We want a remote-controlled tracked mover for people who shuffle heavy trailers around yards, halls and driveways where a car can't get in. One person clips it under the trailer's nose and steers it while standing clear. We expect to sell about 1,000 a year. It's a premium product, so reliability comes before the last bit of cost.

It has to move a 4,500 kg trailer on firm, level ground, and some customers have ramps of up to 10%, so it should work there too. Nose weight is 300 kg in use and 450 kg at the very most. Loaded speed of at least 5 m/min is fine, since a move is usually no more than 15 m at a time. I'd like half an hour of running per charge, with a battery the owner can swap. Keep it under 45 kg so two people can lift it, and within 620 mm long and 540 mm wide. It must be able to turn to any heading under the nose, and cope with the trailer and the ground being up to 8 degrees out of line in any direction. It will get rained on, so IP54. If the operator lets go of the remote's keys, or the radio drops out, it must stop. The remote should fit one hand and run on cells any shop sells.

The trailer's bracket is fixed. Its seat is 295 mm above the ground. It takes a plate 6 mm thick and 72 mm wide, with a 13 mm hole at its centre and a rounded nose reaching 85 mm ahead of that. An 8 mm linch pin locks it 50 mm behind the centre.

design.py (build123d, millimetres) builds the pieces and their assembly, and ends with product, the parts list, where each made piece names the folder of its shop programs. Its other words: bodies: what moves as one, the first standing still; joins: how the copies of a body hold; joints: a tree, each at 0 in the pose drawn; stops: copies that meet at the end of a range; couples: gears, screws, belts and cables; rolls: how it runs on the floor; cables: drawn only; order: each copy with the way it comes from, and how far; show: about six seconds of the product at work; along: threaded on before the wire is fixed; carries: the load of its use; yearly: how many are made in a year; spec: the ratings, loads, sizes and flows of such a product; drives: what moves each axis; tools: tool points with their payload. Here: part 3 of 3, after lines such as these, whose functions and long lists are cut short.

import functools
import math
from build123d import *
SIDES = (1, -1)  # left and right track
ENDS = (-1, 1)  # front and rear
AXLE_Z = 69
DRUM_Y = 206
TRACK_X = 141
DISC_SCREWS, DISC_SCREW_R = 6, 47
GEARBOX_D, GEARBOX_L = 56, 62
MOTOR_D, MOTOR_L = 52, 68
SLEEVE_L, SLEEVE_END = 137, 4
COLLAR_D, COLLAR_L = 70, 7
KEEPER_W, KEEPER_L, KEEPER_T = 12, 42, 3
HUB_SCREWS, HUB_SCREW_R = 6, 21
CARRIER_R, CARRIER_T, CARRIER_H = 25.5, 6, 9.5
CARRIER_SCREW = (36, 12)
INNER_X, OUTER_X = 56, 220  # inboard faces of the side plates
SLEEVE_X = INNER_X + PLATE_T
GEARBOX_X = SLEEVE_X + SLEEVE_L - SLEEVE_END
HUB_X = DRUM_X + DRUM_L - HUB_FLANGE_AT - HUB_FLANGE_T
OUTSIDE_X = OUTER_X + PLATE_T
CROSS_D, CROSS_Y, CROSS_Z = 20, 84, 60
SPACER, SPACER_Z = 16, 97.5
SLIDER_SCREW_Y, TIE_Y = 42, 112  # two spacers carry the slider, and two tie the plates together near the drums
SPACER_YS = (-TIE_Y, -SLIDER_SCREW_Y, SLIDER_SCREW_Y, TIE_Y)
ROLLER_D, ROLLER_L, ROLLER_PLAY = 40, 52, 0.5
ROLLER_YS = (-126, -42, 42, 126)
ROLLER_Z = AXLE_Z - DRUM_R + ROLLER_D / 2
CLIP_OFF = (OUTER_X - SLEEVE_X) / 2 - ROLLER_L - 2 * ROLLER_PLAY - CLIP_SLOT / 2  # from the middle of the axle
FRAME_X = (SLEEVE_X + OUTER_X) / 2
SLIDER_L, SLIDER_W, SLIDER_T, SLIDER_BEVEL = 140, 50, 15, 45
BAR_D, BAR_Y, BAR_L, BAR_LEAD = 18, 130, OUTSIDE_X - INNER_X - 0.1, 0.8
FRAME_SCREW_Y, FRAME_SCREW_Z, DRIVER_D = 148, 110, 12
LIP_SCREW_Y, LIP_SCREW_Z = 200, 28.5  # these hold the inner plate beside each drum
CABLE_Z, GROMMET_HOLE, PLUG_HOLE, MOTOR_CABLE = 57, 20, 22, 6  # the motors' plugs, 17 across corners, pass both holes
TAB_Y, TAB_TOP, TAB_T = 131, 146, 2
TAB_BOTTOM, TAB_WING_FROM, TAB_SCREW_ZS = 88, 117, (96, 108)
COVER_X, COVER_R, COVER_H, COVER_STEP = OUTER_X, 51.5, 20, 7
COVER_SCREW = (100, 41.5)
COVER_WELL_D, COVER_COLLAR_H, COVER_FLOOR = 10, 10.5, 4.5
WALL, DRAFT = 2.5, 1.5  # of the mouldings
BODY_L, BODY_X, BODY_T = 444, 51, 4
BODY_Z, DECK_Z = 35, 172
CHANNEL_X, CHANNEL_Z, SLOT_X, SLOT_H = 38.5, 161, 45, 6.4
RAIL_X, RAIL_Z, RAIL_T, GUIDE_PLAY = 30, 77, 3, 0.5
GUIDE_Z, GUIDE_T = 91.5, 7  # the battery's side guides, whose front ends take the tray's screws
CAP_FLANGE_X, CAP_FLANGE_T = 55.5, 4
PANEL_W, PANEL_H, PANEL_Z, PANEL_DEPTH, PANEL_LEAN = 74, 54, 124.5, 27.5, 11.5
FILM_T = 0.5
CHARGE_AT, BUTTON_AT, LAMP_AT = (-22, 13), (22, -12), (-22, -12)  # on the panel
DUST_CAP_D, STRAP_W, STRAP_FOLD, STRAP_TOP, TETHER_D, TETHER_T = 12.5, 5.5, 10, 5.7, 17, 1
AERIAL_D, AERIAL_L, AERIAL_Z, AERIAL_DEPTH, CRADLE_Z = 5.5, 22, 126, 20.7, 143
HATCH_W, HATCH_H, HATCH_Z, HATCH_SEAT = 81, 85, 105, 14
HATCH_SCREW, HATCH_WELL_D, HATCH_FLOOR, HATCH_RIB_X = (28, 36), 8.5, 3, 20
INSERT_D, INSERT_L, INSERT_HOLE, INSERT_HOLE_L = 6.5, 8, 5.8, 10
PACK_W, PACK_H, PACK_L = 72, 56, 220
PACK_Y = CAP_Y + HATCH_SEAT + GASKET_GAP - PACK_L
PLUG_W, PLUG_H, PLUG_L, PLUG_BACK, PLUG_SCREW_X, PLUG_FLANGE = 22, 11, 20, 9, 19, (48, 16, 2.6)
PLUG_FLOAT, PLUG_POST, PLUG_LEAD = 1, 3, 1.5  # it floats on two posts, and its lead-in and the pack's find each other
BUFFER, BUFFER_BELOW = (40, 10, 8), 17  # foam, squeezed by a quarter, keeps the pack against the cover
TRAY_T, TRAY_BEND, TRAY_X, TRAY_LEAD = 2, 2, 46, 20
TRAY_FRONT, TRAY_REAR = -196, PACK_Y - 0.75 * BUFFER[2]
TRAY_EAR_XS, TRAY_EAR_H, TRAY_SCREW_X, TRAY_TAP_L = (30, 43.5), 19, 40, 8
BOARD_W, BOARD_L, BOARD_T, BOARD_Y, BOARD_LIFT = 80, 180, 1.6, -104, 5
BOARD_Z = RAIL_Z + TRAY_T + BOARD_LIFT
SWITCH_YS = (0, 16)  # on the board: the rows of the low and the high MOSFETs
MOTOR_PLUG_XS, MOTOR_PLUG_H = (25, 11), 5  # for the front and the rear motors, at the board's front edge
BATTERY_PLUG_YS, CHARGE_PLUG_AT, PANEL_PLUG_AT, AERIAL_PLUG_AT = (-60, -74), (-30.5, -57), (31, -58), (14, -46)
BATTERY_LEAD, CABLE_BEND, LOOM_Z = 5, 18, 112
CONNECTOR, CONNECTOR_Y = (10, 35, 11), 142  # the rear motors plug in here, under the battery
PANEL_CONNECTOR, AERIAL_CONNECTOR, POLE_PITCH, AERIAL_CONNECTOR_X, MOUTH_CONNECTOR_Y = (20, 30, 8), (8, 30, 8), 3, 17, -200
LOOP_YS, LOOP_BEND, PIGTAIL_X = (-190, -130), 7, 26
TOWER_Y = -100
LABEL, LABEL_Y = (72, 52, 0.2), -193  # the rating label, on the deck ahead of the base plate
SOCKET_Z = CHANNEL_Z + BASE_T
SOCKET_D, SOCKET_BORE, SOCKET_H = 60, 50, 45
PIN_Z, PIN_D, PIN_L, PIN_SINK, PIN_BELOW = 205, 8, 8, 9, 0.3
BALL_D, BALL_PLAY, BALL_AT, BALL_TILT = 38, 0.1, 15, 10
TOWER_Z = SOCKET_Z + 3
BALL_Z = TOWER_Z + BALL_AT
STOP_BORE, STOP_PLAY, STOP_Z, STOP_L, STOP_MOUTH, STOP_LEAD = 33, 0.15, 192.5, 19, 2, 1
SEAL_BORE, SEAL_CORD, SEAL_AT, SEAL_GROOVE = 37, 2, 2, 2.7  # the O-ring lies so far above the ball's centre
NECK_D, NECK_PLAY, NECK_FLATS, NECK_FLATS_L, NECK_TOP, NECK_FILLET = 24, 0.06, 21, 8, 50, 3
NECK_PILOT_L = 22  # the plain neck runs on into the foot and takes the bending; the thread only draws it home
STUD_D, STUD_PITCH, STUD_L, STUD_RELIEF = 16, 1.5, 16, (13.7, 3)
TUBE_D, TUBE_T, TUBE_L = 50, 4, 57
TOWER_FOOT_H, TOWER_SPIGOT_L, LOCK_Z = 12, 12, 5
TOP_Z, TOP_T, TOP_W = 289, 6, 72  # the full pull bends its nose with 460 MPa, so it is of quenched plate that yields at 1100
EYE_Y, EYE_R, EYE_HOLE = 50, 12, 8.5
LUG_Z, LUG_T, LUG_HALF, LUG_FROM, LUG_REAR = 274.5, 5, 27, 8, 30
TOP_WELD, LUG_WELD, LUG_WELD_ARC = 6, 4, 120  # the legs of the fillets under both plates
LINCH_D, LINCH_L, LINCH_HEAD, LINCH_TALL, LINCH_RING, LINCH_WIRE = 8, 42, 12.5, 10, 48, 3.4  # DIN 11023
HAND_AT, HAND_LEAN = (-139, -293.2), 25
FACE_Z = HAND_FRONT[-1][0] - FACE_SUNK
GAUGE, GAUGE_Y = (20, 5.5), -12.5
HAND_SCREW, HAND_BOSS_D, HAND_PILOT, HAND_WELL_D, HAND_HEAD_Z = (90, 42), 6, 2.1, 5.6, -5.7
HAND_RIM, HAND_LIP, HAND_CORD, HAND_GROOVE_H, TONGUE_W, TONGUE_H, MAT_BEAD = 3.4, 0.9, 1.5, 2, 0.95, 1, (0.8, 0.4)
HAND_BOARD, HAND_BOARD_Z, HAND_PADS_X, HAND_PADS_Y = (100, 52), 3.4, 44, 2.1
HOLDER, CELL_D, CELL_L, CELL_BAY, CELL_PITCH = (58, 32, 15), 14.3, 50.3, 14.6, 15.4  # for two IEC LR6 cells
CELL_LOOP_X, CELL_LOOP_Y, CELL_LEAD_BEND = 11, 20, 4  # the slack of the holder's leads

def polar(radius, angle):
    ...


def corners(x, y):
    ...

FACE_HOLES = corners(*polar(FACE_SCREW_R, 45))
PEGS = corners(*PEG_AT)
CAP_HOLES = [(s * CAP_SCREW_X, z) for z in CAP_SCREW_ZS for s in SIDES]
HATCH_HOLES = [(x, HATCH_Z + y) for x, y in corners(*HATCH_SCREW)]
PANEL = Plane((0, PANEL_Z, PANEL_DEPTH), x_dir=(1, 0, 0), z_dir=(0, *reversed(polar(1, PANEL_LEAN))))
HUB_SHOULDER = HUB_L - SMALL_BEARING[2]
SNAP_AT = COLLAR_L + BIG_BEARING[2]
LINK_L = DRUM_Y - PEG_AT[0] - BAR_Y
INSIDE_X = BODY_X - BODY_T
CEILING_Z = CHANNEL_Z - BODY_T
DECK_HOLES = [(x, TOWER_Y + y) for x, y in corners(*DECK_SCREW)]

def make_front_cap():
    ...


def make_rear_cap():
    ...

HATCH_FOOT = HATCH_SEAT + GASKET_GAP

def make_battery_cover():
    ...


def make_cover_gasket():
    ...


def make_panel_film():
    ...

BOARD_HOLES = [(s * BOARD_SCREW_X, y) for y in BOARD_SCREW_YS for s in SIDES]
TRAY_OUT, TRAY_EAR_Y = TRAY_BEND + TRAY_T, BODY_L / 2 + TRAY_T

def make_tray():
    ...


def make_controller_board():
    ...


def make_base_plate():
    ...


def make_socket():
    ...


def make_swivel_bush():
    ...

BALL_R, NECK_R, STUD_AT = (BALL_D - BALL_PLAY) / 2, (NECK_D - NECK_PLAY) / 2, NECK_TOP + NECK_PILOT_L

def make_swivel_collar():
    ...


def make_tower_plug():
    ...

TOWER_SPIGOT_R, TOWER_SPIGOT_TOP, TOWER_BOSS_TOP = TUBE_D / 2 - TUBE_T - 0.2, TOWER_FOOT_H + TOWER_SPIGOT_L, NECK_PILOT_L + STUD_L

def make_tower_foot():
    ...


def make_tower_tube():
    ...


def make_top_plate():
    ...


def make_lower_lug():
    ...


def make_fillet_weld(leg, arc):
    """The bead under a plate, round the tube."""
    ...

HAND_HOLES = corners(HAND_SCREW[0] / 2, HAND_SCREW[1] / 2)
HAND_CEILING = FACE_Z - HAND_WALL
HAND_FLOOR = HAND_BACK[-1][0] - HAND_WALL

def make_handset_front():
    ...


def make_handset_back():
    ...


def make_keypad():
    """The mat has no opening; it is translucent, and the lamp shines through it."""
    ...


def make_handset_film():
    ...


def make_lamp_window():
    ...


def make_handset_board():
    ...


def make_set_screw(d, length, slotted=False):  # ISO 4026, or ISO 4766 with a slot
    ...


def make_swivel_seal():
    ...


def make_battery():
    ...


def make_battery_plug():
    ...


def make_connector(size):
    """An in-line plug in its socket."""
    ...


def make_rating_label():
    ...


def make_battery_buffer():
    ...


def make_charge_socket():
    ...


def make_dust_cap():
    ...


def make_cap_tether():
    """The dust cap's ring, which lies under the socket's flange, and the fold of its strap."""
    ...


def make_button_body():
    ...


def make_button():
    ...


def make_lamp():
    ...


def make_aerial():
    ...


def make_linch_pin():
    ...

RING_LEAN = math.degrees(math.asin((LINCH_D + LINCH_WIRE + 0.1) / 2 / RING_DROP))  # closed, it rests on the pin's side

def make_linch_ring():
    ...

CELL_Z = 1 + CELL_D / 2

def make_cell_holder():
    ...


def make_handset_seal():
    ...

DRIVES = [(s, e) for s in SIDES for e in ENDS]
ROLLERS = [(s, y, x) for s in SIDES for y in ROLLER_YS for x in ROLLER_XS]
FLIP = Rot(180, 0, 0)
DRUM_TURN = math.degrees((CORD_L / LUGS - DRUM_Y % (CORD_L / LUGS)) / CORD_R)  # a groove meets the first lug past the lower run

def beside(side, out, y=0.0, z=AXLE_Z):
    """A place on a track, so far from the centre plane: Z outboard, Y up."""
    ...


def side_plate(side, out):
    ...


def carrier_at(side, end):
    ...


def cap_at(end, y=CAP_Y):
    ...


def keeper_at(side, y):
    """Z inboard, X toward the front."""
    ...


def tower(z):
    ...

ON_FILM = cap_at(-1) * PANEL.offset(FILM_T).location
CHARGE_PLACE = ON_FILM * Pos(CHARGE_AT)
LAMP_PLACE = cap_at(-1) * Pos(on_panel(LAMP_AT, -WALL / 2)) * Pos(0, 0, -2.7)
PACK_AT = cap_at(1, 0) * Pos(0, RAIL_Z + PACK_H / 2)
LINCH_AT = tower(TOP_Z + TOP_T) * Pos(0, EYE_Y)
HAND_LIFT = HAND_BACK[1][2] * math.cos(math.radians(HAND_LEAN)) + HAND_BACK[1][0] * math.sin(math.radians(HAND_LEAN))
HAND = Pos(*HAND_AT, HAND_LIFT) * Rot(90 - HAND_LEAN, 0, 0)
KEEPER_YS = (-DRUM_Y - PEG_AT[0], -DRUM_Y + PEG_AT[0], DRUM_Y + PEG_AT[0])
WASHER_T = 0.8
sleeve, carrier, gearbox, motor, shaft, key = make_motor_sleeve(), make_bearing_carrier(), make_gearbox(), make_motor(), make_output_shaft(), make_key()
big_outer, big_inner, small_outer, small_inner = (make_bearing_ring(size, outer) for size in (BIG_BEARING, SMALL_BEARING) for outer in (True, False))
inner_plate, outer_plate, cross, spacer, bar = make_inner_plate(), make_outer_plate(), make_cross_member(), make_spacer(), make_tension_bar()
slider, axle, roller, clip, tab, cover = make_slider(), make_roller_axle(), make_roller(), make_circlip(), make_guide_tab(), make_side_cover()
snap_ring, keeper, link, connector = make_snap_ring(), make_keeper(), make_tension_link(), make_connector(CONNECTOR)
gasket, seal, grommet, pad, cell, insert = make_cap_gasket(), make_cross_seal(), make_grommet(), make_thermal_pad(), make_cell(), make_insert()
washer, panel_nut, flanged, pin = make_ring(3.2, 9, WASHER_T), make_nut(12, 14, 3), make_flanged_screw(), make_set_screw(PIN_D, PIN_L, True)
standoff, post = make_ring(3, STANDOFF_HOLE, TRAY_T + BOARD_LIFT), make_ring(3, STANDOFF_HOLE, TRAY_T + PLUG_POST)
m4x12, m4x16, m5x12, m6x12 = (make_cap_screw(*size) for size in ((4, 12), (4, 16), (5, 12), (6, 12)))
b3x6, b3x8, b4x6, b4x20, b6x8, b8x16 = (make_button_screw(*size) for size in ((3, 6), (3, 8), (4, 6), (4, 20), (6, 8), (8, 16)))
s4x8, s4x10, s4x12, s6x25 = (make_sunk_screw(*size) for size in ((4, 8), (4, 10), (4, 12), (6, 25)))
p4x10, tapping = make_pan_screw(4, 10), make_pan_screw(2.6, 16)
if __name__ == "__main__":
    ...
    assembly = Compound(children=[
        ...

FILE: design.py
        *[beside(s, SLEEVE_X + SLEEVE_L, e * DRUM_Y) * Pos(at) * m5x12 for s, e in DRIVES for at in FACE_HOLES],  # Gearbox screw
        *[keeper_at(s, y) * keeper for s in SIDES for y in KEEPER_YS],  # Keeper
        *[keeper_at(s, BAR_Y + LINK_L) * link for s in SIDES],  # Tension link
        *[keeper_at(s, e * DRUM_Y) * Pos(*at, KEEPER_T) * s4x10 for s, e in DRIVES for at in PEGS],  # Sleeve screw
        *[beside(s, SLEEVE_X + COLLAR_L, e * DRUM_Y) * big_outer for s, e in DRIVES],  # Drum bearing outer ring
        *[beside(s, SLEEVE_X + COLLAR_L, e * DRUM_Y) * big_inner for s, e in DRIVES],  # Drum bearing inner ring
        *[beside(s, SLEEVE_X + SNAP_AT, e * DRUM_Y) * snap_ring for s, e in DRIVES],  # Snap ring
        *[beside(s, HUB_X + HUB_SHOULDER, e * DRUM_Y) * small_outer for s, e in DRIVES],  # Hub bearing outer ring
        *[beside(s, HUB_X + HUB_SHOULDER, e * DRUM_Y) * small_inner for s, e in DRIVES],  # Hub bearing inner ring
        *[carrier_at(s, e) * carrier for s, e in DRIVES],  # Bearing carrier
        *[carrier_at(s, e) * Pos(-CARRIER_SCREW[0], k * CARRIER_SCREW[1], CARRIER_T) * flanged for s, e in DRIVES for k in SIDES],  # Carrier screw
        *[side_plate(s, INNER_X) * inner_plate for s in SIDES],  # Inner plate
        *[side_plate(s, OUTER_X) * outer_plate for s in SIDES],  # Outer plate
        *[beside(s, FRAME_X, y, SPACER_Z) * spacer for s in SIDES for y in SPACER_YS],  # Spacer
        *[beside(s, INNER_X, y, SPACER_Z) * FLIP * b8x16 for s in SIDES for y in SPACER_YS],  # Inner spacer screw
        *[beside(s, OUTSIDE_X, y, SPACER_Z) * b8x16 for s in SIDES for y in SPACER_YS],  # Outer spacer screw
        *[Pos(s * FRAME_X, 0, SPACER_Z + SPACER / 2) * Rot(0, 0, 90) * slider for s in SIDES],  # Slider
        *[Pos(s * FRAME_X, e * SLIDER_SCREW_Y, SPACER_Z + SPACER / 2 + SLIDER_T - 1) * s6x25 for s, e in DRIVES],  # Slider screw
        *[beside(s, FRAME_X, y, ROLLER_Z) * axle for s in SIDES for y in ROLLER_YS],  # Roller axle
        *[beside(s, FRAME_X + k * CLIP_OFF, y, ROLLER_Z) * FLIP * clip for s in SIDES for y in ROLLER_YS for k in ENDS],  # Circlip
        *[beside(s, x + ROLLER_L / 2, y, ROLLER_Z) * roller for s, y, x in ROLLERS],  # Roller
        *[beside(s, INNER_X, BAR_Y) * bar for s in SIDES],  # Tension bar
        *[beside(s, OUTER_X - TAB_T, e * TAB_Y, 0) * tab for s, e in DRIVES],  # Guide tab
        *[beside(s, OUTER_X - TAB_T, e * TAB_Y, z) * FLIP * b4x6 for s, e in DRIVES for z in TAB_SCREW_ZS],  # Tab screw
        *[beside(s, COVER_X) * cover for s in SIDES],  # Side cover
        *[beside(s, OUTSIDE_X + COVER_FLOOR) * Pos(at) * p4x10 for s in SIDES for at in corners(*COVER_SCREW)],  # Side cover screw
        *[beside(1, 0, e * CROSS_Y, CROSS_Z) * cross for e in ENDS],  # Cross member
        *[beside(s, BODY_X, e * CROSS_Y, CROSS_Z) * seal for s, e in DRIVES],  # Cross seal
        *[beside(s, OUTSIDE_X, e * CROSS_Y, CROSS_Z) * b8x16 for s, e in DRIVES],  # Cross member screw
        *[beside(s, SLEEVE_X, e * FRAME_SCREW_Y, FRAME_SCREW_Z) * m6x12 for s, e in DRIVES],  # Frame screw
        *[beside(s, INNER_X - BODY_T, e * LIP_SCREW_Y, LIP_SCREW_Z) * FLIP * b6x8 for s, e in DRIVES],  # Lip screw
        *[beside(s, INSIDE_X, e * DRUM_Y, CABLE_Z) * grommet for s, e in DRIVES],  # Body grommet
        *[Pos(s * MOTOR_PLUG_XS[0], CONNECTOR_Y, BODY_Z + BODY_T) * connector for s in SIDES],  # Motor connector
        Pos(0, MOUTH_CONNECTOR_Y, CEILING_Z) * FLIP * make_connector(PANEL_CONNECTOR),  # Panel connector-1
        Pos(AERIAL_CONNECTOR_X, MOUTH_CONNECTOR_Y, CEILING_Z) * FLIP * make_connector(AERIAL_CONNECTOR),  # Aerial connector-1
        *[cap_at(e, BODY_L / 2) * gasket for e in ENDS],  # Cap gasket
        cap_at(-1) * make_front_cap(),  # Front cap-1
        cap_at(1) * make_rear_cap(),  # Rear cap-1
        *[cap_at(e) * Pos(*at, CAP_FLANGE_T) * m4x16 for e in ENDS for at in CAP_HOLES],  # Cap screw
        *[cap_at(1) * Pos(*at, HATCH_SEAT) * insert for at in HATCH_HOLES],  # Insert
        cap_at(1) * Pos(0, HATCH_Z, HATCH_SEAT) * make_cover_gasket(),  # Cover gasket-1
        cap_at(1) * make_battery_cover(),  # Battery cover-1
        *[cap_at(1) * Pos(*at, HATCH_FOOT + HATCH_FLOOR) * m4x12 for at in HATCH_HOLES],  # Battery cover screw
        cap_at(-1) * PANEL.location * make_panel_film(),  # Panel film-1
        CHARGE_PLACE * Pos(0, 0, TETHER_T) * make_charge_socket(),  # Charging socket-1
        CHARGE_PLACE * make_dust_cap(),  # Dust cap-1
        CHARGE_PLACE * make_cap_tether(),  # Cap tether-1
        ON_FILM * Pos(BUTTON_AT) * make_button_body(),  # Power switch-1
        ON_FILM * Pos(BUTTON_AT) * make_button(),  # Power button-1
        *[ON_FILM * Pos(*at, -FILM_T - WALL) * FLIP * panel_nut for at in (CHARGE_AT, BUTTON_AT)],  # Panel nut
        LAMP_PLACE * make_lamp(),  # Status lamp-1
        cap_at(-1) * Pos(0, AERIAL_Z, AERIAL_DEPTH) * Rot(-90, 0, 0) * make_aerial(),  # Aerial-1
        PACK_AT * Pos(0, 0, PACK_Y) * make_battery(),  # Battery-1
        PACK_AT * Pos(0, 0, TRAY_REAR) * make_battery_plug(),  # Battery plug-1
        PACK_AT * Pos(0, -BUFFER_BELOW, TRAY_REAR) * make_battery_buffer(),  # Battery buffer-1
        *[PACK_AT * Pos(s * PLUG_SCREW_X, 0, TRAY_REAR - TRAY_T) * post for s in SIDES],  # Plug post
        *[PACK_AT * Pos(s * PLUG_SCREW_X, 0, TRAY_REAR + PLUG_POST) * washer for s in SIDES],  # Plug washer
        *[PACK_AT * Pos(s * PLUG_SCREW_X, 0, TRAY_REAR + PLUG_POST + WASHER_T) * b3x6 for s in SIDES],  # Plug screw
        Pos(0, 0, RAIL_Z) * make_tray(),  # Tray-1
        *[cap_at(-1, TRAY_EAR_Y) * Pos(s * TRAY_SCREW_X, GUIDE_Z) * b3x8 for s in SIDES],  # Tray screw
        *[Pos(x, BOARD_Y + y, RAIL_Z) * standoff for x, y in BOARD_HOLES],  # Stand off
        *[Pos(0, BOARD_Y + y, RAIL_Z + TRAY_T) * pad for y in SWITCH_YS],  # Thermal pad
        Pos(0, BOARD_Y, BOARD_Z) * make_controller_board(),  # Controller board-1
        *[Pos(x, BOARD_Y + y, BOARD_Z + BOARD_T) * b3x6 for x, y in BOARD_HOLES],  # Board screw
        tower(CHANNEL_Z) * make_base_plate(),  # Base plate-1
        *[Pos(x, y, DECK_Z) * b4x20 for x, y in DECK_HOLES],  # Deck screw
        Pos(0, LABEL_Y, CHANNEL_Z) * make_rating_label(),  # Rating label-1
        tower(SOCKET_Z) * make_socket(),  # Socket-1
        tower(SOCKET_Z) * make_swivel_bush(),  # Swivel bush-1
        tower(BALL_Z + SEAL_AT) * make_swivel_seal(),  # Swivel seal-1
        *[tower(PIN_Z) * Rot(0, 0, 90 * k) * Pos(SOCKET_D / 2 - PIN_BELOW, 0) * Rot(0, 90, 0) * pin for k in range(4)],  # Retaining pin
        tower(STOP_Z) * make_swivel_collar(),  # Swivel collar-1
        tower(TOWER_Z) * make_tower_plug(),  # Tower plug-1
        tower(TOWER_Z + NECK_TOP) * make_tower_foot(),  # Tower foot-1
        tower(TOWER_Z + NECK_TOP + LOCK_Z) * Pos(NECK_R + 12, 0) * Rot(0, 90, 0) * make_set_screw(6, 12),  # Lock screw-1
        tower(TOP_Z - TUBE_L) * make_tower_tube(),  # Tower tube-1
        tower(TOP_Z) * make_top_plate(),  # Top plate-1
        tower(LUG_Z) * make_lower_lug(),  # Lower lug-1
        tower(TOP_Z) * make_fillet_weld(TOP_WELD, 360),  # Plate weld-1
        tower(LUG_Z) * Rot(0, 0, 90 - LUG_WELD_ARC / 2) * make_fillet_weld(LUG_WELD, LUG_WELD_ARC),  # Lug weld-1
        LINCH_AT * make_linch_pin(),  # Linch pin-1
        LINCH_AT * Pos(0, 0, LINCH_TALL / 2) * Rot(RING_LEAN, 0, 0) * make_linch_ring(),  # Linch ring-1
        HAND * make_handset_front(),  # Handset front-1
        HAND * FLIP * make_handset_back(),  # Handset back-1
        HAND * Pos(0, 0, HAND_CORD / 2 - HAND_GROOVE_H) * make_handset_seal(),  # Handset seal-1
        HAND * make_keypad(),  # Keypad-1
        HAND * Pos(0, 0, FACE_Z) * make_handset_film(),  # Handset film-1
        HAND * Pos(0, GAUGE_Y, HAND_CEILING) * make_lamp_window(),  # Lamp window-1
        HAND * Pos(0, 0, HAND_BOARD_Z) * make_handset_board(),  # Handset board-1
        HAND * Pos(0, 0, -HAND_FLOOR) * make_cell_holder(),  # Cell holder-1
        *[HAND * Pos(-s * CELL_L / 2, s * CELL_PITCH / 2, CELL_Z - HAND_FLOOR) * Rot(0, 90 * s, 0) * cell for s in SIDES],  # Cell
        *[HAND * Pos(*at, HAND_HEAD_Z) * FLIP * tapping for at in HAND_HOLES],  # Handset screw
    ])


# ---------------------------------------------------------------- product

def made(folder, material, finish, **more):
    return {"folder": folder, "material": material, "finish": finish, **more}


def bought(name, material, finish, grams, **more):
    return {"bought": name, "material": material, "finish": finish, "grams": grams, **more}


def thread(male, d, pitch, start, end):
    return {"male": male, "d": d, "pitch": pitch, "from": list(start), "to": list(end)}


def copies(name, count, group=0):
    """The names of the copies in one of several like groups."""
    return [f"{name}-{group * count + k + 1}" for k in range(count)]


def each(i, *names):
    return [f"{name}-{i + 1}" for name in names]


def put(names, way=None, travel=40, **more):
    return {"put": [names] if isinstance(names, str) else names, **({"from": list(way), "travel": travel} if way else {}), **more}


def group(name, *steps):
    return {"group": name, "steps": list(steps)}


STEEL, ZINC, PLASTIC, BLACK = "structural steel S355", "zinc steel", "PC-ABS", "#1c1c1e plastic"
GEAR_MOTOR = "planetary gear motor 56 mm, brushed, IP65, with thermistor, 24 V 130 W, 216:1, 22 rpm, 37 N m at 5.4 A for 3 minutes"
SWITCH = "panel push button 12 mm, latching, flush, 36 V 2 A, IP65"
DUST_CAP = "rubber dust cap for a 5.5 mm DC socket, with strap and 12 mm tether ring"
WELD_WIRE = "welding wire G3Si1 to ISO 14341, 1 mm, laid as a fillet"
LINCH = "linch pin 8 x 42, shaft up to 32, DIN 11023"
BEARINGS = {"Drum bearing": ("sealed ball bearing 6813-2RS, 65 x 85 x 10, 11.9 kN", 75, 50), "Hub bearing": ("sealed ball bearing 6905-2RS, 25 x 42 x 9, 7 kN", 27, 15)}
FASTENERS = {"Inner disc screw": "ISO10642 M4x12", "Outer disc screw": "ISO10642 M4x12", "Hub screw": "ISO10642 M4x8", "Gearbox screw": "ISO4762 M5x12",
             "Sleeve screw": "ISO10642 M4x10", "Inner spacer screw": "ISO7380 M8x16", "Outer spacer screw": "ISO7380 M8x16", "Cross member screw": "ISO7380 M8x16",
             "Slider screw": "ISO10642 M6x25", "Tab screw": "ISO7380 M4x6", "Side cover screw": "ISO7045 M4x10", "Frame screw": "ISO4762 M6x12",
             "Lip screw": "ISO7380 M6x8", "Cap screw": "ISO4762 M4x16", "Battery cover screw": "ISO4762 M4x12", "Plug screw": "ISO7380 M3x6",
             "Plug post": "STANDOFF M3x5", "Tray screw": "ISO7380 M3x8", "Stand off": "STANDOFF M3x7", "Board screw": "ISO7380 M3x6",
             "Deck screw": "ISO7380 M4x20", "Handset screw": "TAPPING 2.6x16"}

pieces = {
    "Body": made("body", "aluminium 6063-T6", "#262628 anodised"),
    "Belt": made("belt", "rubber NR", "black rubber"),
    "Belt cord": bought("aramid tyre cord 1 mm, dipped, 1 kN, 30 turns, 35 m", "aramid", "#c9b04a plastic", 28),
    "Drum": made("drum", "aluminium 6063-T6", "black anodised"),
    "Inner disc": made("inner_disc", "mild steel S235", ZINC),
    "Outer disc": made("outer_disc", "mild steel S235", ZINC),
    "Drive hub": made("drive_hub", "steel C45", "blackened steel"),
    "Motor sleeve": made("motor_sleeve", "aluminium A380", "aluminium"),
    "Bearing carrier": made("bearing_carrier", "aluminium A380", "aluminium"),
    "Keeper": made("keeper", "mild steel S235", ZINC),
    "Tension link": made("tension_link", "mild steel S235", ZINC),
    "Inner plate": made("inner_plate", STEEL, "black paint"),
    "Outer plate": made("outer_plate", STEEL, "black paint"),
    "Spacer": made("spacer", "aluminium 6061-T6", "black anodised"),
    "Cross member": made("cross_member", "alloy steel 42CrMo4", ZINC),
    "Cross seal": made("cross_seal", "rubber EPDM", "black rubber"),
    "Tension bar": made("tension_bar", "steel C45", ZINC),
    "Slider": made("slider", "HDPE", "black plastic"),
    "Roller axle": made("roller_axle", "stainless steel 303", "stainless steel"),
    "Roller": made("roller", "acetal (POM)", "black plastic"),
    "Guide tab": made("guide_tab", "stainless spring steel 301", "stainless steel"),
    "Side cover": made("side_cover", PLASTIC, BLACK),
    "Front cap": made("front_cap", PLASTIC, BLACK),
    "Rear cap": made("rear_cap", PLASTIC, BLACK),
    "Battery cover": made("battery_cover", PLASTIC, BLACK),
    "Cap gasket": made("cap_gasket", "rubber EPDM", "black rubber"),
    "Cover gasket": made("cover_gasket", "rubber EPDM", "black rubber"),
    "Panel film": made("panel_film", "PET", "#f2f2ee plastic"),
    "Tray": made("tray", "aluminium 5052-H32", "aluminium"),
    "Controller board": made("controller_board", "FR4", "green plastic"),
    "Base plate": made("base_plate", STEEL, ZINC),
    "Socket": made("socket", STEEL, ZINC),
    "Swivel bush": made("swivel_bush", "phosphor bronze", "bronze"),
    "Tower plug": made("tower_plug", "alloy steel 42CrMo4", "nickel", threads=[thread(True, STUD_D, STUD_PITCH, (0, 0, STUD_AT + STUD_L), (0, 0, STUD_AT + STUD_RELIEF[1]))]),
    "Tower foot": made("tower_foot", STEEL, ZINC, threads=[thread(False, STUD_D, STUD_PITCH, (0, 0, NECK_PILOT_L), (0, 0, TOWER_BOSS_TOP))]),
    "Tower tube": made("tower_tube", STEEL, ZINC),
    "Top plate": made("top_plate", "wear steel 450 HB", ZINC),
    "Lower lug": made("lower_lug", STEEL, ZINC),
    "Handset front": made("handset_front", "ABS", BLACK),
    "Handset back": made("handset_back", "ABS", BLACK),
    "Keypad": made("keypad", "silicone", "#35b383 plastic"),
    "Handset film": made("handset_film", "PET", "#4b4b4d plastic"),
    "Lamp window": made("lamp_window", "acrylic", "#a8a8a8 plastic"),
    "Handset board": made("handset_board", "FR4", "green plastic"),
    "Swivel collar": made("swivel_collar", "alloy steel 42CrMo4", "blackened steel"),
    "Belt facing": bought("rubberised polyamide belting fabric 1.3 mm, cured, 40 wide, spliced endless", "rubber NR", "black rubber", 70),
    "Plate weld": bought(WELD_WIRE, "mild steel", ZINC, 24),
    "Lug weld": bought(WELD_WIRE, "mild steel", ZINC, 3.5),
    **{name: {"bought": size, "finish": ZINC} for name, size in FASTENERS.items()},
    "Insert": bought("self-tapping threaded insert M4, 6.5 x 8, type 302", "brass", "brass", 1.2,
                     threads=[thread(True, INSERT_D, -0.75, (0, 0, 0), (0, 0, -INSERT_L)), thread(False, 4, 0.7, (0, 0, 0), (0, 0, -INSERT_L))]),
    "Cell": {"bought": "CELL AA"},
    **{f"{name} {ring} ring": bought(unit, "bearing steel", "ground steel", grams) for name, (unit, *masses) in BEARINGS.items() for ring, grams in zip(("outer", "inner"), masses)},
    "Gearbox": bought(GEAR_MOTOR, "steel", "steel", 850, threads=[thread(False, 5, 0.8, (*at, 0), (*at, -10)) for at in FACE_HOLES]),
    "Motor": bought(GEAR_MOTOR, "steel", "grey zinc steel", 640),
    "Output shaft": bought(GEAR_MOTOR, "alloy steel 42CrMo4", "steel", 57),
    "Shaft key": bought("parallel key DIN6885 A 5 x 5 x 25, steel C45", "steel C45", "bright steel", 4.7),
    "Circlip": bought("shaft circlip DIN 471 12 x 1, groove 11.5 x 1.1", "spring steel", "blackened spring steel", 0.5, flexible=True),
    "Snap ring": bought("snap ring SW 65 for shafts, 2.3 x 1.5, groove 63.8 x 1.6", "spring steel", "blackened spring steel", 5.5, flexible=True),
    "Carrier screw": bought("flanged button head screw ISO 7380-2 M5 x 10, 10.9", "steel", ZINC, 2.7, threads=[thread(True, 5, 0.8, (0, 0, 0), (0, 0, -10))]),
    "Plug washer": bought("large washer ISO7093 M3, 9 x 0.8, zinc steel", "steel", ZINC, 0.35),
    "Swivel seal": {"bought": f"ORING {SEAL_BORE}x{SEAL_CORD}"},
    "Body grommet": bought("slit membrane grommet with a tapered lip, 20 mm hole, 5 to 7 mm cable, 4 mm panel, IP54", "rubber EPDM", "black rubber", 1.7, flexible=True),
    "Motor connector": bought("in-line connector, 4 poles, 4.2 mm pitch, 9 A, keyed and latched, on a self-adhesive foot", "PA6", "white plastic", 4),
    "Panel connector": bought("in-line connector, 6 poles, 3 mm pitch, 8 A, keyed and latched, on a self-adhesive foot", "PA6", "white plastic", 4),
    "Aerial connector": bought("in-line coaxial connector, 50 ohm, keyed and latched, on a self-adhesive foot", "PA6", "grey plastic", 3),
    "Battery": bought("lithium-ion battery pack 7S4P, 25.9 V 10 Ah, 60 A, with protection board, thermistor, latching socket and pull tab", "ABS", "#2a3f73 plastic", 1650),
    "Battery plug": bought("float-mount panel plug, 2 poles, keyed, 45 A, with detents that hold 60 N", "PA6", "yellow plastic", 14),
    "Battery buffer": bought("soft EPDM foam strip 10 x 8, self-adhesive, 40 long, 14 N at a quarter", "foam", "black rubber", 0.5),
    "Rating label": bought("self-adhesive label 72 x 52, silver polyester, printed with the ratings and 'Keep away from drops and kerbs'", "PET", "#c9cacc plastic", 1),
    "Thermal pad": bought("thermal gap pad 70 x 12 x 6, 3 W/mK, self-adhesive", "silicone", "grey rubber", 14),
    "Charging socket": bought("DC barrel socket, panel 5.5 x 2.5, M12, insulated, with a plated flange, 30 V 5 A", "PA6-GF30", "nickel", 2.6, threads=[thread(True, 12, 0.75, (0, 0, 0), (0, 0, -14))]),
    "Dust cap": bought(DUST_CAP, "rubber EPDM", "black rubber", 0.8),
    "Cap tether": bought(DUST_CAP, "rubber EPDM", "black rubber", 0.2),
    "Power switch": bought(SWITCH, "PA6", "white plastic", 4, threads=[thread(True, 12, 0.75, (0, 0, 0), (0, 0, -12))]),
    "Power button": bought(SWITCH, "PA6", "white plastic", 0.3),
    "Panel nut": bought("panel nut M12 x 0.75", "brass", "nickel", 1.3, threads=[thread(False, 12, 0.75, (0, 0, 0), (0, 0, 3))]),
    "Status lamp": {"bought": "LED 3", "finish": "#bfe0c4 plastic"},
    "Aerial": bought("helical aerial 868 MHz, 5.5 x 22, potted, with lead", "ABS", "black plastic", 1),
    "Retaining pin": bought("slotted set screw ISO 4766 M8 x 8, self-locking, with nylon patch DIN 267-28", "steel", "blackened steel", 2.4, threads=[thread(True, PIN_D, 1.25, (0, 0, 0), (0, 0, -PIN_L))]),
    "Lock screw": {"bought": "ISO4026 M6x12", "finish": "blackened steel"},
    "Linch pin": bought(LINCH, "mild steel", "#c2a44e paint", 24),
    "Linch ring": bought(LINCH, "spring steel", "#9a7238 paint", 10),
    "Handset seal": bought("closed-cell silicone sponge cord 1.5 mm, 360 long, bonded into a ring", "foam", "grey rubber", 0.3),
    "Cell holder": bought("battery holder 2 x AA, 58 x 32 x 15, leads, 3 V", "ABS", "black plastic", 9),
}

TRACKS = ("left", "right")
DRUMS = [f"{track} {end} drum" for track in TRACKS for end in ("front", "rear")]
IDLERS = [f"roller {k + 1}" for k in range(len(ROLLERS))]
ROLLERS_A_TRACK = len(ROLLERS) // 2
PANEL_OUT, PANEL_IN = ([0, *polar(way, 180 - PANEL_LEAN)] for way in (1, -1))
RING_AT = [0, TOWER_Y + EYE_Y, TOP_Z + TOP_T + LINCH_TALL / 2]

bodies = {
    "chassis": ["Body-1"],
    **{name: [*each(i, "Drum", "Inner disc", "Outer disc", "Drive hub", "Output shaft", "Shaft key", "Drum bearing outer ring", "Hub bearing inner ring"),
              *copies("Inner disc screw", DISC_SCREWS, i), *copies("Outer disc screw", DISC_SCREWS, i), *copies("Hub screw", HUB_SCREWS, i)] for i, name in enumerate(DRUMS)},
    **{name: each(k, "Roller") for k, name in enumerate(IDLERS)},
    "tower": each(0, "Tower plug", "Tower foot", "Lock screw", "Tower tube", "Top plate", "Lower lug", "Plate weld", "Lug weld"),
    "pin": ["Linch pin-1"],
    "ring": ["Linch ring-1"],
    "button": ["Power button-1"],
    "dust cap": ["Dust cap-1"],
    "handset": [*each(0, "Handset front", "Handset back", "Handset seal", "Keypad", "Handset film", "Lamp window", "Handset board", "Cell holder"), *copies("Cell", 2), *copies("Handset screw", 4)],
}

joints = [
    *[{"name": name, "type": "hinge", "on": "chassis", "moves": name, "at": [s * TRACK_X, e * DRUM_Y, AXLE_Z], "axis": [1, 0, 0]} for name, (s, e) in zip(DRUMS, DRIVES)],
    *[{"name": name, "type": "hinge", "on": "chassis", "moves": name, "at": [s * (x + ROLLER_L / 2), y, ROLLER_Z], "axis": [1, 0, 0]} for name, (s, y, x) in zip(IDLERS, ROLLERS)],
    {"name": "swivel", "type": "ball", "on": "chassis", "moves": "tower", "at": [0, TOWER_Y, BALL_Z], "axis": [0, 0, 1],
     "range": [-BALL_TILT, BALL_TILT], "holds_by": ["Swivel seal-1", "Tower plug-1"]},
    {"name": "pin", "type": "slide", "on": "tower", "moves": "pin", "at": [0, TOWER_Y + EYE_Y, TOP_Z], "axis": [0, 0, 1],
     "range": [0, LINCH_L + 3], "comes_out": True, "after": {"ring": 120}, "holds_by": "hand"},
    {"name": "ring", "type": "hinge", "on": "pin", "moves": "ring", "at": RING_AT, "axis": [1, 0, 0],
     "range": [0, 170], "holds_by": ["Linch ring-1", "Linch pin-1"]},
    {"name": "button", "type": "slide", "on": "chassis", "moves": "button", "at": list((ON_FILM * Pos(BUTTON_AT)).position),
     "axis": PANEL_IN, "range": [0, 1.5], "holds_by": ["Power button-1", "Power switch-1"]},
    {"name": "dust cap", "type": "hinge", "on": "chassis", "moves": "dust cap", "at": list((CHARGE_PLACE * Pos(0, STRAP_FOLD, STRAP_TOP)).position),
     "axis": [-1, 0, 0], "range": [0, 120], "flexes": "Cap tether-1", "holds_by": ["Dust cap-1", "Charging socket-1"]},
    {"name": "handset", "type": "slide", "on": "chassis", "moves": "handset", "at": [*HAND_AT, HAND_LIFT], "axis": [0, -1, 0], "range": [0, 60], "loose": True},
]

joins = [
    *[[*each(i, "Drum bearing outer ring", "Drum"), "press"] for i in range(4)],
    *[[*each(i, "Drum bearing inner ring", "Motor sleeve"), "press"] for i in range(4)],
    *[[*each(i, "Hub bearing inner ring", "Drive hub"), "press"] for i in range(4)],
    *[[*each(i, "Shaft key", "Output shaft"), "press"] for i in range(4)],
    *[[*each(i, "Snap ring", "Motor sleeve"), "snap"] for i in range(4)],
    *[[f"Belt-{t + 1}", name, "overmould"] for t in range(2) for name in copies("Belt cord", 2, t) + copies("Belt facing", 2, t)],
    *[[name, f"Inner plate-{t + 1}", "press"] for t in range(2) for name in copies("Roller axle", 4, t)],
    *[[name, "Tray-1", "press"] for name in copies("Plug post", 2) + copies("Stand off", 6)],  # self-clinching
    *[[name, "Tray-1", "glue"] for name in [*copies("Thermal pad", 2), "Battery buffer-1"]],
    *[[name, "Body-1", "glue"] for name in [*copies("Motor connector", 2), *each(0, "Panel connector", "Aerial connector", "Rating label")]],
    ["Battery-1", "Battery plug-1", "snap"],
    *[[name, "Body-1", "snap"] for name in copies("Body grommet", 4)],
    ["Socket-1", "Base plate-1", "weld"],  # MAG fillet welds, here and on the tower
    ["Tower tube-1", "Tower foot-1", "weld"], ["Top plate-1", "Tower tube-1", "weld"], ["Lower lug-1", "Tower tube-1", "weld"],
    ["Plate weld-1", "Tower tube-1", "weld"], ["Lug weld-1", "Tower tube-1", "weld"],
    ["Swivel bush-1", "Socket-1", "press"],
    ["Panel film-1", "Front cap-1", "glue"], ["Status lamp-1", "Front cap-1", "glue"], ["Aerial-1", "Front cap-1", "glue"],
    ["Handset film-1", "Handset front-1", "glue"], ["Lamp window-1", "Handset film-1", "glue"], ["Cell holder-1", "Handset back-1", "glue"],
    *[[name, "Cell holder-1", "snap"] for name in copies("Cell", 2)],
]


def drive_steps(i, side):
    """A gear motor in its sleeve with the drum on it, and a hub with its disc and bearing, each built aside."""
    out, back = (side, 0, 0), (-side, 0, 0)
    return [
        group(f"drum {i + 1}", put(each(i, "Drum")), put(each(i, "Drum bearing outer ring", "Drum bearing inner ring"), back),
              put(each(i, "Inner disc"), back), put(copies("Inner disc screw", DISC_SCREWS, i), back)),
        group(f"motor {i + 1}", put(each(i, "Gearbox", "Motor", "Output shaft")), put(each(i, "Motor sleeve"), out, 180),
              put(copies("Gearbox screw", 4, i), out), put(each(i, "Shaft key"), (0, *polar(side, DRIVES[i][1] * DRUM_TURN)), 20),
              put(f"@drum {i + 1}", out, 180), put(each(i, "Snap ring"), out, 160)),
        group(f"hub {i + 1}", put(each(i, "Drive hub")), put(each(i, "Outer disc"), out), put(copies("Hub screw", HUB_SCREWS, i), out),
              put(each(i, "Hub bearing outer ring", "Hub bearing inner ring"), out)),
    ]


def track_steps(t, side):
    """A belt is tensioned on the machine, with the side cover off: slacken the rear carrier's two screws, turn the tension bar, and tighten them."""
    out, back = (side, 0, 0), (-side, 0, 0)
    both = lambda name: [f"@{name} {2 * t + k}" for k in (1, 2)]
    rollers = copies("Roller", ROLLERS_A_TRACK, t)
    axles = [(f"axle {n + 1}", n) for n in range(4 * t, 4 * t + 4)]
    return [
        *drive_steps(2 * t, side), *drive_steps(2 * t + 1, side),
        *[group(name, put(each(n, "Roller axle")), put(copies("Circlip", 2, n), (0, 0, -1), 20), put(f"Roller-{2 * n + 1}", back, 70)) for name, n in axles],
        group(f"belt {t + 1}", put(each(t, "Belt")), *[put(copies(name, 2, t), in_place="wound") for name in ("Belt cord", "Belt facing")]),  # as the belt is laid up
        group(f"outer plate {t + 1}", put(each(t, "Outer plate")), put(copies("Guide tab", 2, t), back), put(copies("Tab screw", 4, t), back)),
        group(f"{TRACKS[t]} track",
              put(each(t, "Inner plate")), put([f"@{name}" for name, n in axles], out),
              put(both("motor"), out), put([*copies("Keeper", 3, t), *each(t, "Tension link")], back), put(copies("Sleeve screw", 8, t), back),
              put(copies("Spacer", 4, t), out), put(copies("Inner spacer screw", 4, t), back),
              put(each(t, "Slider"), (0, 0, 1)), put(copies("Slider screw", 2, t), (0, 0, 1)),
              put(f"@belt {t + 1}", out, 190), put(rollers[1::2], out, 70),
              put(both("hub"), out), put(copies("Outer disc screw", 2 * DISC_SCREWS, t), out),
              put(f"@outer plate {t + 1}", out), put(copies("Outer spacer screw", 4, t), out), put(each(t, "Tension bar"), out, 190),
              put(copies("Bearing carrier", 2, t), out), put(copies("Carrier screw", 4, t), out)),
    ]


ABOVE, BELOW, AHEAD, BEHIND = (0, 0, 1), (0, 0, -1), (0, -1, 0), (0, 1, 0)
HAND_OUT, HAND_IN = (tuple(Plane(HAND).z_dir * way) for way in (1, -1))

order = [
    *track_steps(0, 1), *track_steps(1, -1),
    group("socket", put("Base plate-1"), put("Socket-1", ABOVE), put("Swivel bush-1", ABOVE, 60), put("Swivel seal-1", ABOVE, 60)),
    group("electrics", put("Tray-1"), put(copies("Stand off", 6), BELOW), put(copies("Plug post", 2), AHEAD, 10),
          put(copies("Thermal pad", 2), ABOVE), put("Controller board-1", ABOVE), put(copies("Board screw", 6), ABOVE),
          put("Battery plug-1", BEHIND), put(copies("Plug washer", 2), BEHIND), put(copies("Plug screw", 2), BEHIND), put("Battery buffer-1", BEHIND)),
    group("front cap", put("Front cap-1"), put("Panel film-1", AHEAD), put("Cap tether-1", PANEL_OUT), put(["Charging socket-1"], PANEL_OUT),
          put(["Power switch-1", "Power button-1"], PANEL_OUT), put(copies("Panel nut", 2), PANEL_IN), put("Dust cap-1", PANEL_OUT),
          put(["Status lamp-1", "Aerial-1"], BEHIND)),
    group("rear cap", put("Rear cap-1"), put(copies("Insert", 4), BEHIND)),
    group("plug", put("Tower plug-1"), put("Swivel collar-1", ABOVE, 80)),
    group("tower", put("Tower foot-1"), put("Tower tube-1", ABOVE), put("Top plate-1", ABOVE), put("Plate weld-1", in_place="poured"),
          put("Lower lug-1", BEHIND), put("Lug weld-1", in_place="poured"),
          put("@plug", BELOW), put("Lock screw-1", (1, 0, 0)), put("Linch pin-1", ABOVE, 60),
          put("Linch ring-1", BEHIND, turn={"at": RING_AT, "axis": [1, 0, 0], "angle": 90})),
    group("handset", put("Handset front-1"), put("Handset film-1", HAND_OUT), put("Lamp window-1", HAND_IN), put("Keypad-1", HAND_IN), put("Handset board-1", HAND_IN)),
    group("handset back", put("Handset back-1"), put("Handset seal-1", HAND_OUT), put("Cell holder-1", HAND_OUT), put(copies("Cell", 2), HAND_OUT)),
    group("whole handset", put("@handset"), put("@handset back", HAND_IN), put(copies("Handset screw", 4), HAND_IN)),
    put("Body-1"),
    put("@socket", AHEAD, 200), put(copies("Deck screw", 4), ABOVE), put("Rating label-1", ABOVE),
    put(copies("Motor connector", 2), path=[[0, 0, 5], [0, 110, 0]]),  # their leads are laid along the floor to the front
    put(copies("Cross member", 2), (1, 0, 0), 290),
    *[step for t, s in enumerate(SIDES) for step in (
        put(copies("Cross seal", 2, t), (s, 0, 0), 180), put(f"@{TRACKS[t]} track", (s, 0, 0), 180), put(copies("Cross member screw", 2, t), (s, 0, 0)),
        put(copies("Frame screw", 2, t), (s, 0, 0), 190), put(copies("Lip screw", 2, t), (-s, 0, 0), 20),
        *[put(name, path=[[-15 * s, 0, 0], [0, 40 * e, 0]]) for name, e in zip(copies("Body grommet", 2, t), ENDS)],
        put(each(t, "Side cover"), (s, 0, 0)), put(copies("Side cover screw", 4, t), (s, 0, 0)))],
    # The pigtails of the panel's and the aerial's connectors are plugged into the board on the bench, and go in with it
    put("@electrics", AHEAD, 270), put(copies("Tray screw", 2), AHEAD), put(each(0, "Panel connector", "Aerial connector"), path=[[0, 0, -5], [0, -70, 0]]),
    # The motors are plugged in at the board's front edge, and then the front cap, while it lies in front of the mouth
    put("Cap gasket-1", AHEAD, 70), put("@front cap", AHEAD, 70), put(copies("Cap screw", 4, 0), AHEAD, 70),
    put("Cap gasket-2", BEHIND, 70), put("@rear cap", BEHIND, 70), put(copies("Cap screw", 4, 1), BEHIND, 70),
    put("Battery-1", BEHIND, 270), put("Cover gasket-1", BEHIND), put("Battery cover-1", BEHIND), put(copies("Battery cover screw", 4), BEHIND),
    put("@tower", ABOVE, 60), *[put(f"Retaining pin-{k + 1}", (*polar(1, 90 * k), 0), 20) for k in range(4)],
    put("@whole handset", AHEAD),
]

BOARD_TOP = BOARD_Z + BOARD_T


def cable(d, finish, *points, on="chassis"):
    return {"d": d, "finish": f"{finish} plastic", "through": [[on, list(at), list(way)] for at, way in points]}


def down_to(x, y, way, bend, high):
    """The end of a lead that runs along the body and bends down into the controller at (x, y) of the board."""
    return [((x, BOARD_Y + y - way[1] * bend, high), way), ((x, BOARD_Y + y, high - bend), BELOW), ((x, BOARD_Y + y, BOARD_TOP), BELOW)]


def motor_cables(s, e):
    """A front motor's lead loops through the front cap's hollow to its socket; a rear one's ends in a connector, whose own lead runs there along the floor."""
    inward, x, y, under = (-s, 0, 0), s * MOTOR_PLUG_XS[0], e * DRUM_Y, BODY_Z + BODY_T + CONNECTOR[2] / 2
    start = [((s * out, y, CABLE_Z), inward) for out in (GEARBOX_X - GEARBOX_L - MOTOR_L, BODY_X, MOTOR_PLUG_XS[0] + CABLE_BEND)]
    start.append(((x, y - CABLE_BEND, CABLE_Z), AHEAD))
    loop_up = lambda x, y, z, bend: [((x, y - bend, z + bend), ABOVE), ((x, y, z + 2 * bend), BEHIND), ((x, BOARD_Y - BOARD_L / 2, BOARD_TOP + MOTOR_PLUG_H), BEHIND)]
    if e < 0:
        return [cable(MOTOR_CABLE, "black", *start, *loop_up(x, y - CABLE_BEND, CABLE_Z, CABLE_BEND))]
    inner = s * MOTOR_PLUG_XS[1]
    floor = [((x, CONNECTOR_Y - CONNECTOR[1] / 2, under), AHEAD), ((inner, 0, under), AHEAD), ((inner, -BODY_L / 2, under), AHEAD)]
    return [cable(MOTOR_CABLE, "black", *start, ((x, CONNECTOR_Y + CONNECTOR[1] / 2, under), AHEAD)),
            cable(MOTOR_CABLE, "black", *floor, *loop_up(inner, -BODY_L / 2, under, (BOARD_TOP + MOTOR_PLUG_H - under) / 2))]


def placed(where, *at):
    return tuple((where * Pos(at)).position)


def cap_leads(d, colour, start, x, plug):
    """A lead of the front cap, by way of its loop to the connector's pole at x, and the pigtail from there to the place plug on the controller."""
    front, rear = (MOUTH_CONNECTOR_Y + e * PANEL_CONNECTOR[1] / 2 for e in ENDS)
    pole = CEILING_Z - PANEL_CONNECTOR[2] / 2
    upper, lower = pole - 2 * LOOP_BEND, pole - 4 * LOOP_BEND
    loop = [*[((x, y, lower), BEHIND) for y in LOOP_YS], ((x, LOOP_YS[1] + LOOP_BEND, lower + LOOP_BEND), ABOVE), ((x, LOOP_YS[1], upper), AHEAD),
            ((x, front, upper), AHEAD), ((x, front - LOOP_BEND, upper + LOOP_BEND), ABOVE), ((x, front, pole), BEHIND)]
    past_rib = math.copysign(min(abs(plug[0]), PIGTAIL_X), plug[0])
    down = [((across, BOARD_Y + plug[1], z), BELOW) for across, z in ((past_rib, upper - LOOP_BEND), (plug[0], LOOM_Z - LOOP_BEND), (plug[0], BOARD_TOP))]
    return [cable(d, colour, *start, *loop), cable(d, colour, ((x, rear, pole), BEHIND), *down)]


def cell_lead(s, colour):
    """A lead of the cell holder. Its slack lies in a loop beside the holder, so that the handset's halves can be laid side by side."""
    end, cell_y, cell_z, bend = HOLDER[0] / 2, CELL_PITCH / 2, CELL_Z - HAND_FLOOR, CELL_LEAD_BEND
    upper, lower, turn, cross = HAND_BOARD_Z - bend, HAND_BOARD_Z - 3 * bend, (CELL_LOOP_Y - cell_y) / 2, HAND_PADS_X - 2 * bend
    out, back = (1, 0, 0), (-1, 0, 0)
    route = [((end, cell_y, cell_z), out), ((end + turn, cell_y + turn, cell_z), BEHIND), ((end, CELL_LOOP_Y, cell_z), back),
             ((CELL_LOOP_X, CELL_LOOP_Y, lower), back), ((CELL_LOOP_X - bend, CELL_LOOP_Y, lower + bend), ABOVE), ((CELL_LOOP_X, CELL_LOOP_Y, upper), out),
             ((cross - bend, CELL_LOOP_Y, upper), out), ((cross, CELL_LOOP_Y - bend, upper), AHEAD), ((cross, HAND_PADS_Y + bend, upper), AHEAD),
             ((cross + bend, HAND_PADS_Y, upper), out), ((HAND_PADS_X, HAND_PADS_Y, HAND_BOARD_Z), ABOVE)]
    lean = Location((0, 0, 0), HAND.orientation)
    return cable(1.2, colour, *[(placed(HAND, x, s * y, z), placed(lean, u, s * v, w)) for (x, y, z), (u, v, w) in route], on="handset")


POLES = ((1, "red"), (-1, "black"))
CAP_LEADS = [
    *[(2.2, colour, [(placed(CHARGE_PLACE, 0, 3 * s, TETHER_T - 18.5), PANEL_IN)], (s / 2 - 2) * POLE_PITCH,
       (CHARGE_PLUG_AT[0], CHARGE_PLUG_AT[1] + 2 * s)) for s, colour in POLES],
    *[(1.2, colour, [(placed(LAMP_PLACE, 1.25 * s, 0, -4), BEHIND)], s / 2 * POLE_PITCH, (PANEL_PLUG_AT[0], PANEL_PLUG_AT[1] + s - 2)) for s, colour in POLES],
    *[(1.2, "white", [(placed(ON_FILM * Pos(BUTTON_AT), 2.5 * s, 0, -23), PANEL_IN)], (s / 2 + 2) * POLE_PITCH,
       (PANEL_PLUG_AT[0], PANEL_PLUG_AT[1] + s + 2)) for s in SIDES],
    (1.2, "grey", [(placed(cap_at(-1), 0, AERIAL_Z, AERIAL_DEPTH), BELOW), (placed(cap_at(-1), 0, AERIAL_Z - LOOP_BEND, AERIAL_DEPTH - LOOP_BEND), BEHIND)],
     AERIAL_CONNECTOR_X, AERIAL_PLUG_AT),
]

# Rails. PACK: battery, 25.9 V (29.4 V full), 22 A running, 6 mm2 from its plug to J1. From there a 20 A fuse for each track (F1, F2), at the front mouth.
# SWITCHED: PACK through the 1 A fuse F4 and the latching power button (J7). It feeds +12V (U6, 0.2 A: relay coils and gate drivers) and
# +3V3 (U1, 0.1 A: processor, radio and lamp), so the button cuts the drives, and nothing draws on the pack when it is off.
# Motors: the left pair on the relays K1 and K2 (J3, J4), the right pair on K3 and K4 (J5, J6); 5.4 A each, 8.8 A peak; 2 x 1.5 mm2 and two cores for the thermistor.
# A relay that pulls in puts its side of the motors on the supply, and the chopper (U4, Q11, Q12; U5, Q21, Q22) sets the speed. Released, the relays short
# the windings: so they brake with no key held, the radio lost, the button off, a fuse blown or the pack cut out. The trailer's handbrake parks it on a slope.
# The comparator U9 shuts a chopper at 17.6 A, which is 60 N m a drum. The processor holds reverse to 8 A a track, 2 kN. Under 300 kg that keeps the rear down;
# under less it lifts sooner (at 1 kN under 100 kg), so the accelerometer U10 ends reverse once the nose has dipped 3 degrees within a second, far short of the collar.
# The processor also stops when a motor is hot or after 3 minutes at full load; its watchdog drops the relays.
# Charging socket: 29.4 V 5 A from the mains charger, which sets the current and ends the charge; 1 mm2 to J2, through the 10 A diode D1 and the 7 A fuse F3.
# The pack has its own protection board. Lamp: J7. Aerial: coaxial lead to J8. The front cap's seven leads, 230 mm long or more, end in the panel's
# and the aerial's connectors, and pigtails join these to J2, J7 and J8. Handset: two AA cells, 3 V 0.1 A, by leads of 100 mm to its BT1.
cables = [
    *[lead for s, e in DRIVES for lead in motor_cables(s, e)],
    *[cable(BATTERY_LEAD, colour, ((s * PLUG_W / 4, TRAY_REAR - PLUG_BACK, RAIL_Z + PACK_H / 2), AHEAD), ((s * PLUG_W / 4, -2 * CABLE_BEND, high), AHEAD),
            *down_to(0, y, AHEAD, CABLE_BEND, high)) for (s, colour), y, high in zip(POLES, BATTERY_PLUG_YS, (LOOM_Z, LOOM_Z + 6))],
    *[lead for row in CAP_LEADS for lead in cap_leads(*row)],
    *[cell_lead(s, colour) for s, colour in POLES],
]

product = {
    "name": "Tracked remote-controlled trailer mover",
    "yearly": 1000,
    "pieces": pieces, "bodies": bodies, "joins": joins, "joints": joints,
    "stops": [{"joint": f"swivel.{way}", "at": s * BALL_TILT, "between": ["Tower plug-1", "Swivel collar-1"]} for way in ("tilt", "lean") for s in SIDES],
    "couples": [
        *[{"follows": DRUMS[2 * t + 1], "drive": DRUMS[2 * t], "between": [f"Drum-{2 * t + 2}", f"Drum-{2 * t + 1}"], "belt": f"Belt-{t + 1}"} for t in range(2)],
        *[{"follows": name, "drive": DRUMS[2 * (t := k // ROLLERS_A_TRACK)], "between": [f"Roller-{k + 1}", f"Drum-{2 * t + 1}"], "belt": f"Belt-{t + 1}"} for k, name in enumerate(IDLERS)],
    ],
    # 22 rpm at the cords gives 7.5 m/min, and 17.6 rpm under load 6 m/min; four times 37 N m pull 2.7 kN, which stretch the cords by 0.09%. Shorted windings brake.
    "drives": [{"joint": name, "by": each(i, "Gearbox", "Output shaft"), "rated": 37, "peak": 60, "speed": 132} for i, name in enumerate(DRUMS)],
    # 300 kg of nose weight in use, 450 kg at most.
    "tools": [{"on": "Top plate-1", "at": [0, TOWER_Y, TOP_Z + TOP_T], "payload_kg": 300}],
    # The drums run on the belts, not on the floor, and the belts go round with them; it steers by their difference in speed
    "rolls": {"along": [0, -1, 0], "wheels": [[DRUMS[0], "Drum-1"], [DRUMS[2], "Drum-3"]]},
    "carries": [{"on": ["Top plate-1"], "newtons": 2950}],
    "order": order,
    "cables": cables,
    "show": [{"move": {"handset": 60, "ring": 120}, "seconds": 0.5}, {"move": {"pin": LINCH_L + 3}, "seconds": 0.5}, {"move": {"roll": -350}, "seconds": 2},
             {"move": {"pin": 0}, "seconds": 0.5}, {"move": {"ring": 0}, "seconds": 0.5}, {"move": {"roll": -250, "swivel.tilt": 8}, "seconds": 0.7},
             {"move": {"roll": 0, "swivel.tilt": 0, "swivel.turn": 360}, "seconds": 2}],
    "spec": {"size": [480, 550, None], "grams": 37500, "volts": 25.9, "watts": 520, "ip": 54, "run_hours": 0.5,
             "loads": [{"on": "Top plate-1", "newtons": 2700, "way": [0, 1, 0], "at": [0, TOWER_Y, TOP_Z + TOP_T]},
                       {"on": "Tower plug-1", "newtons": 2000, "way": [0, -1, 0], "at": [0, TOWER_Y, BALL_Z]},
                       {"on": "Top plate-1", "newtons": 4400, "way": [0, 0, -1], "at": [0, TOWER_Y, TOP_Z + TOP_T]}]},
}
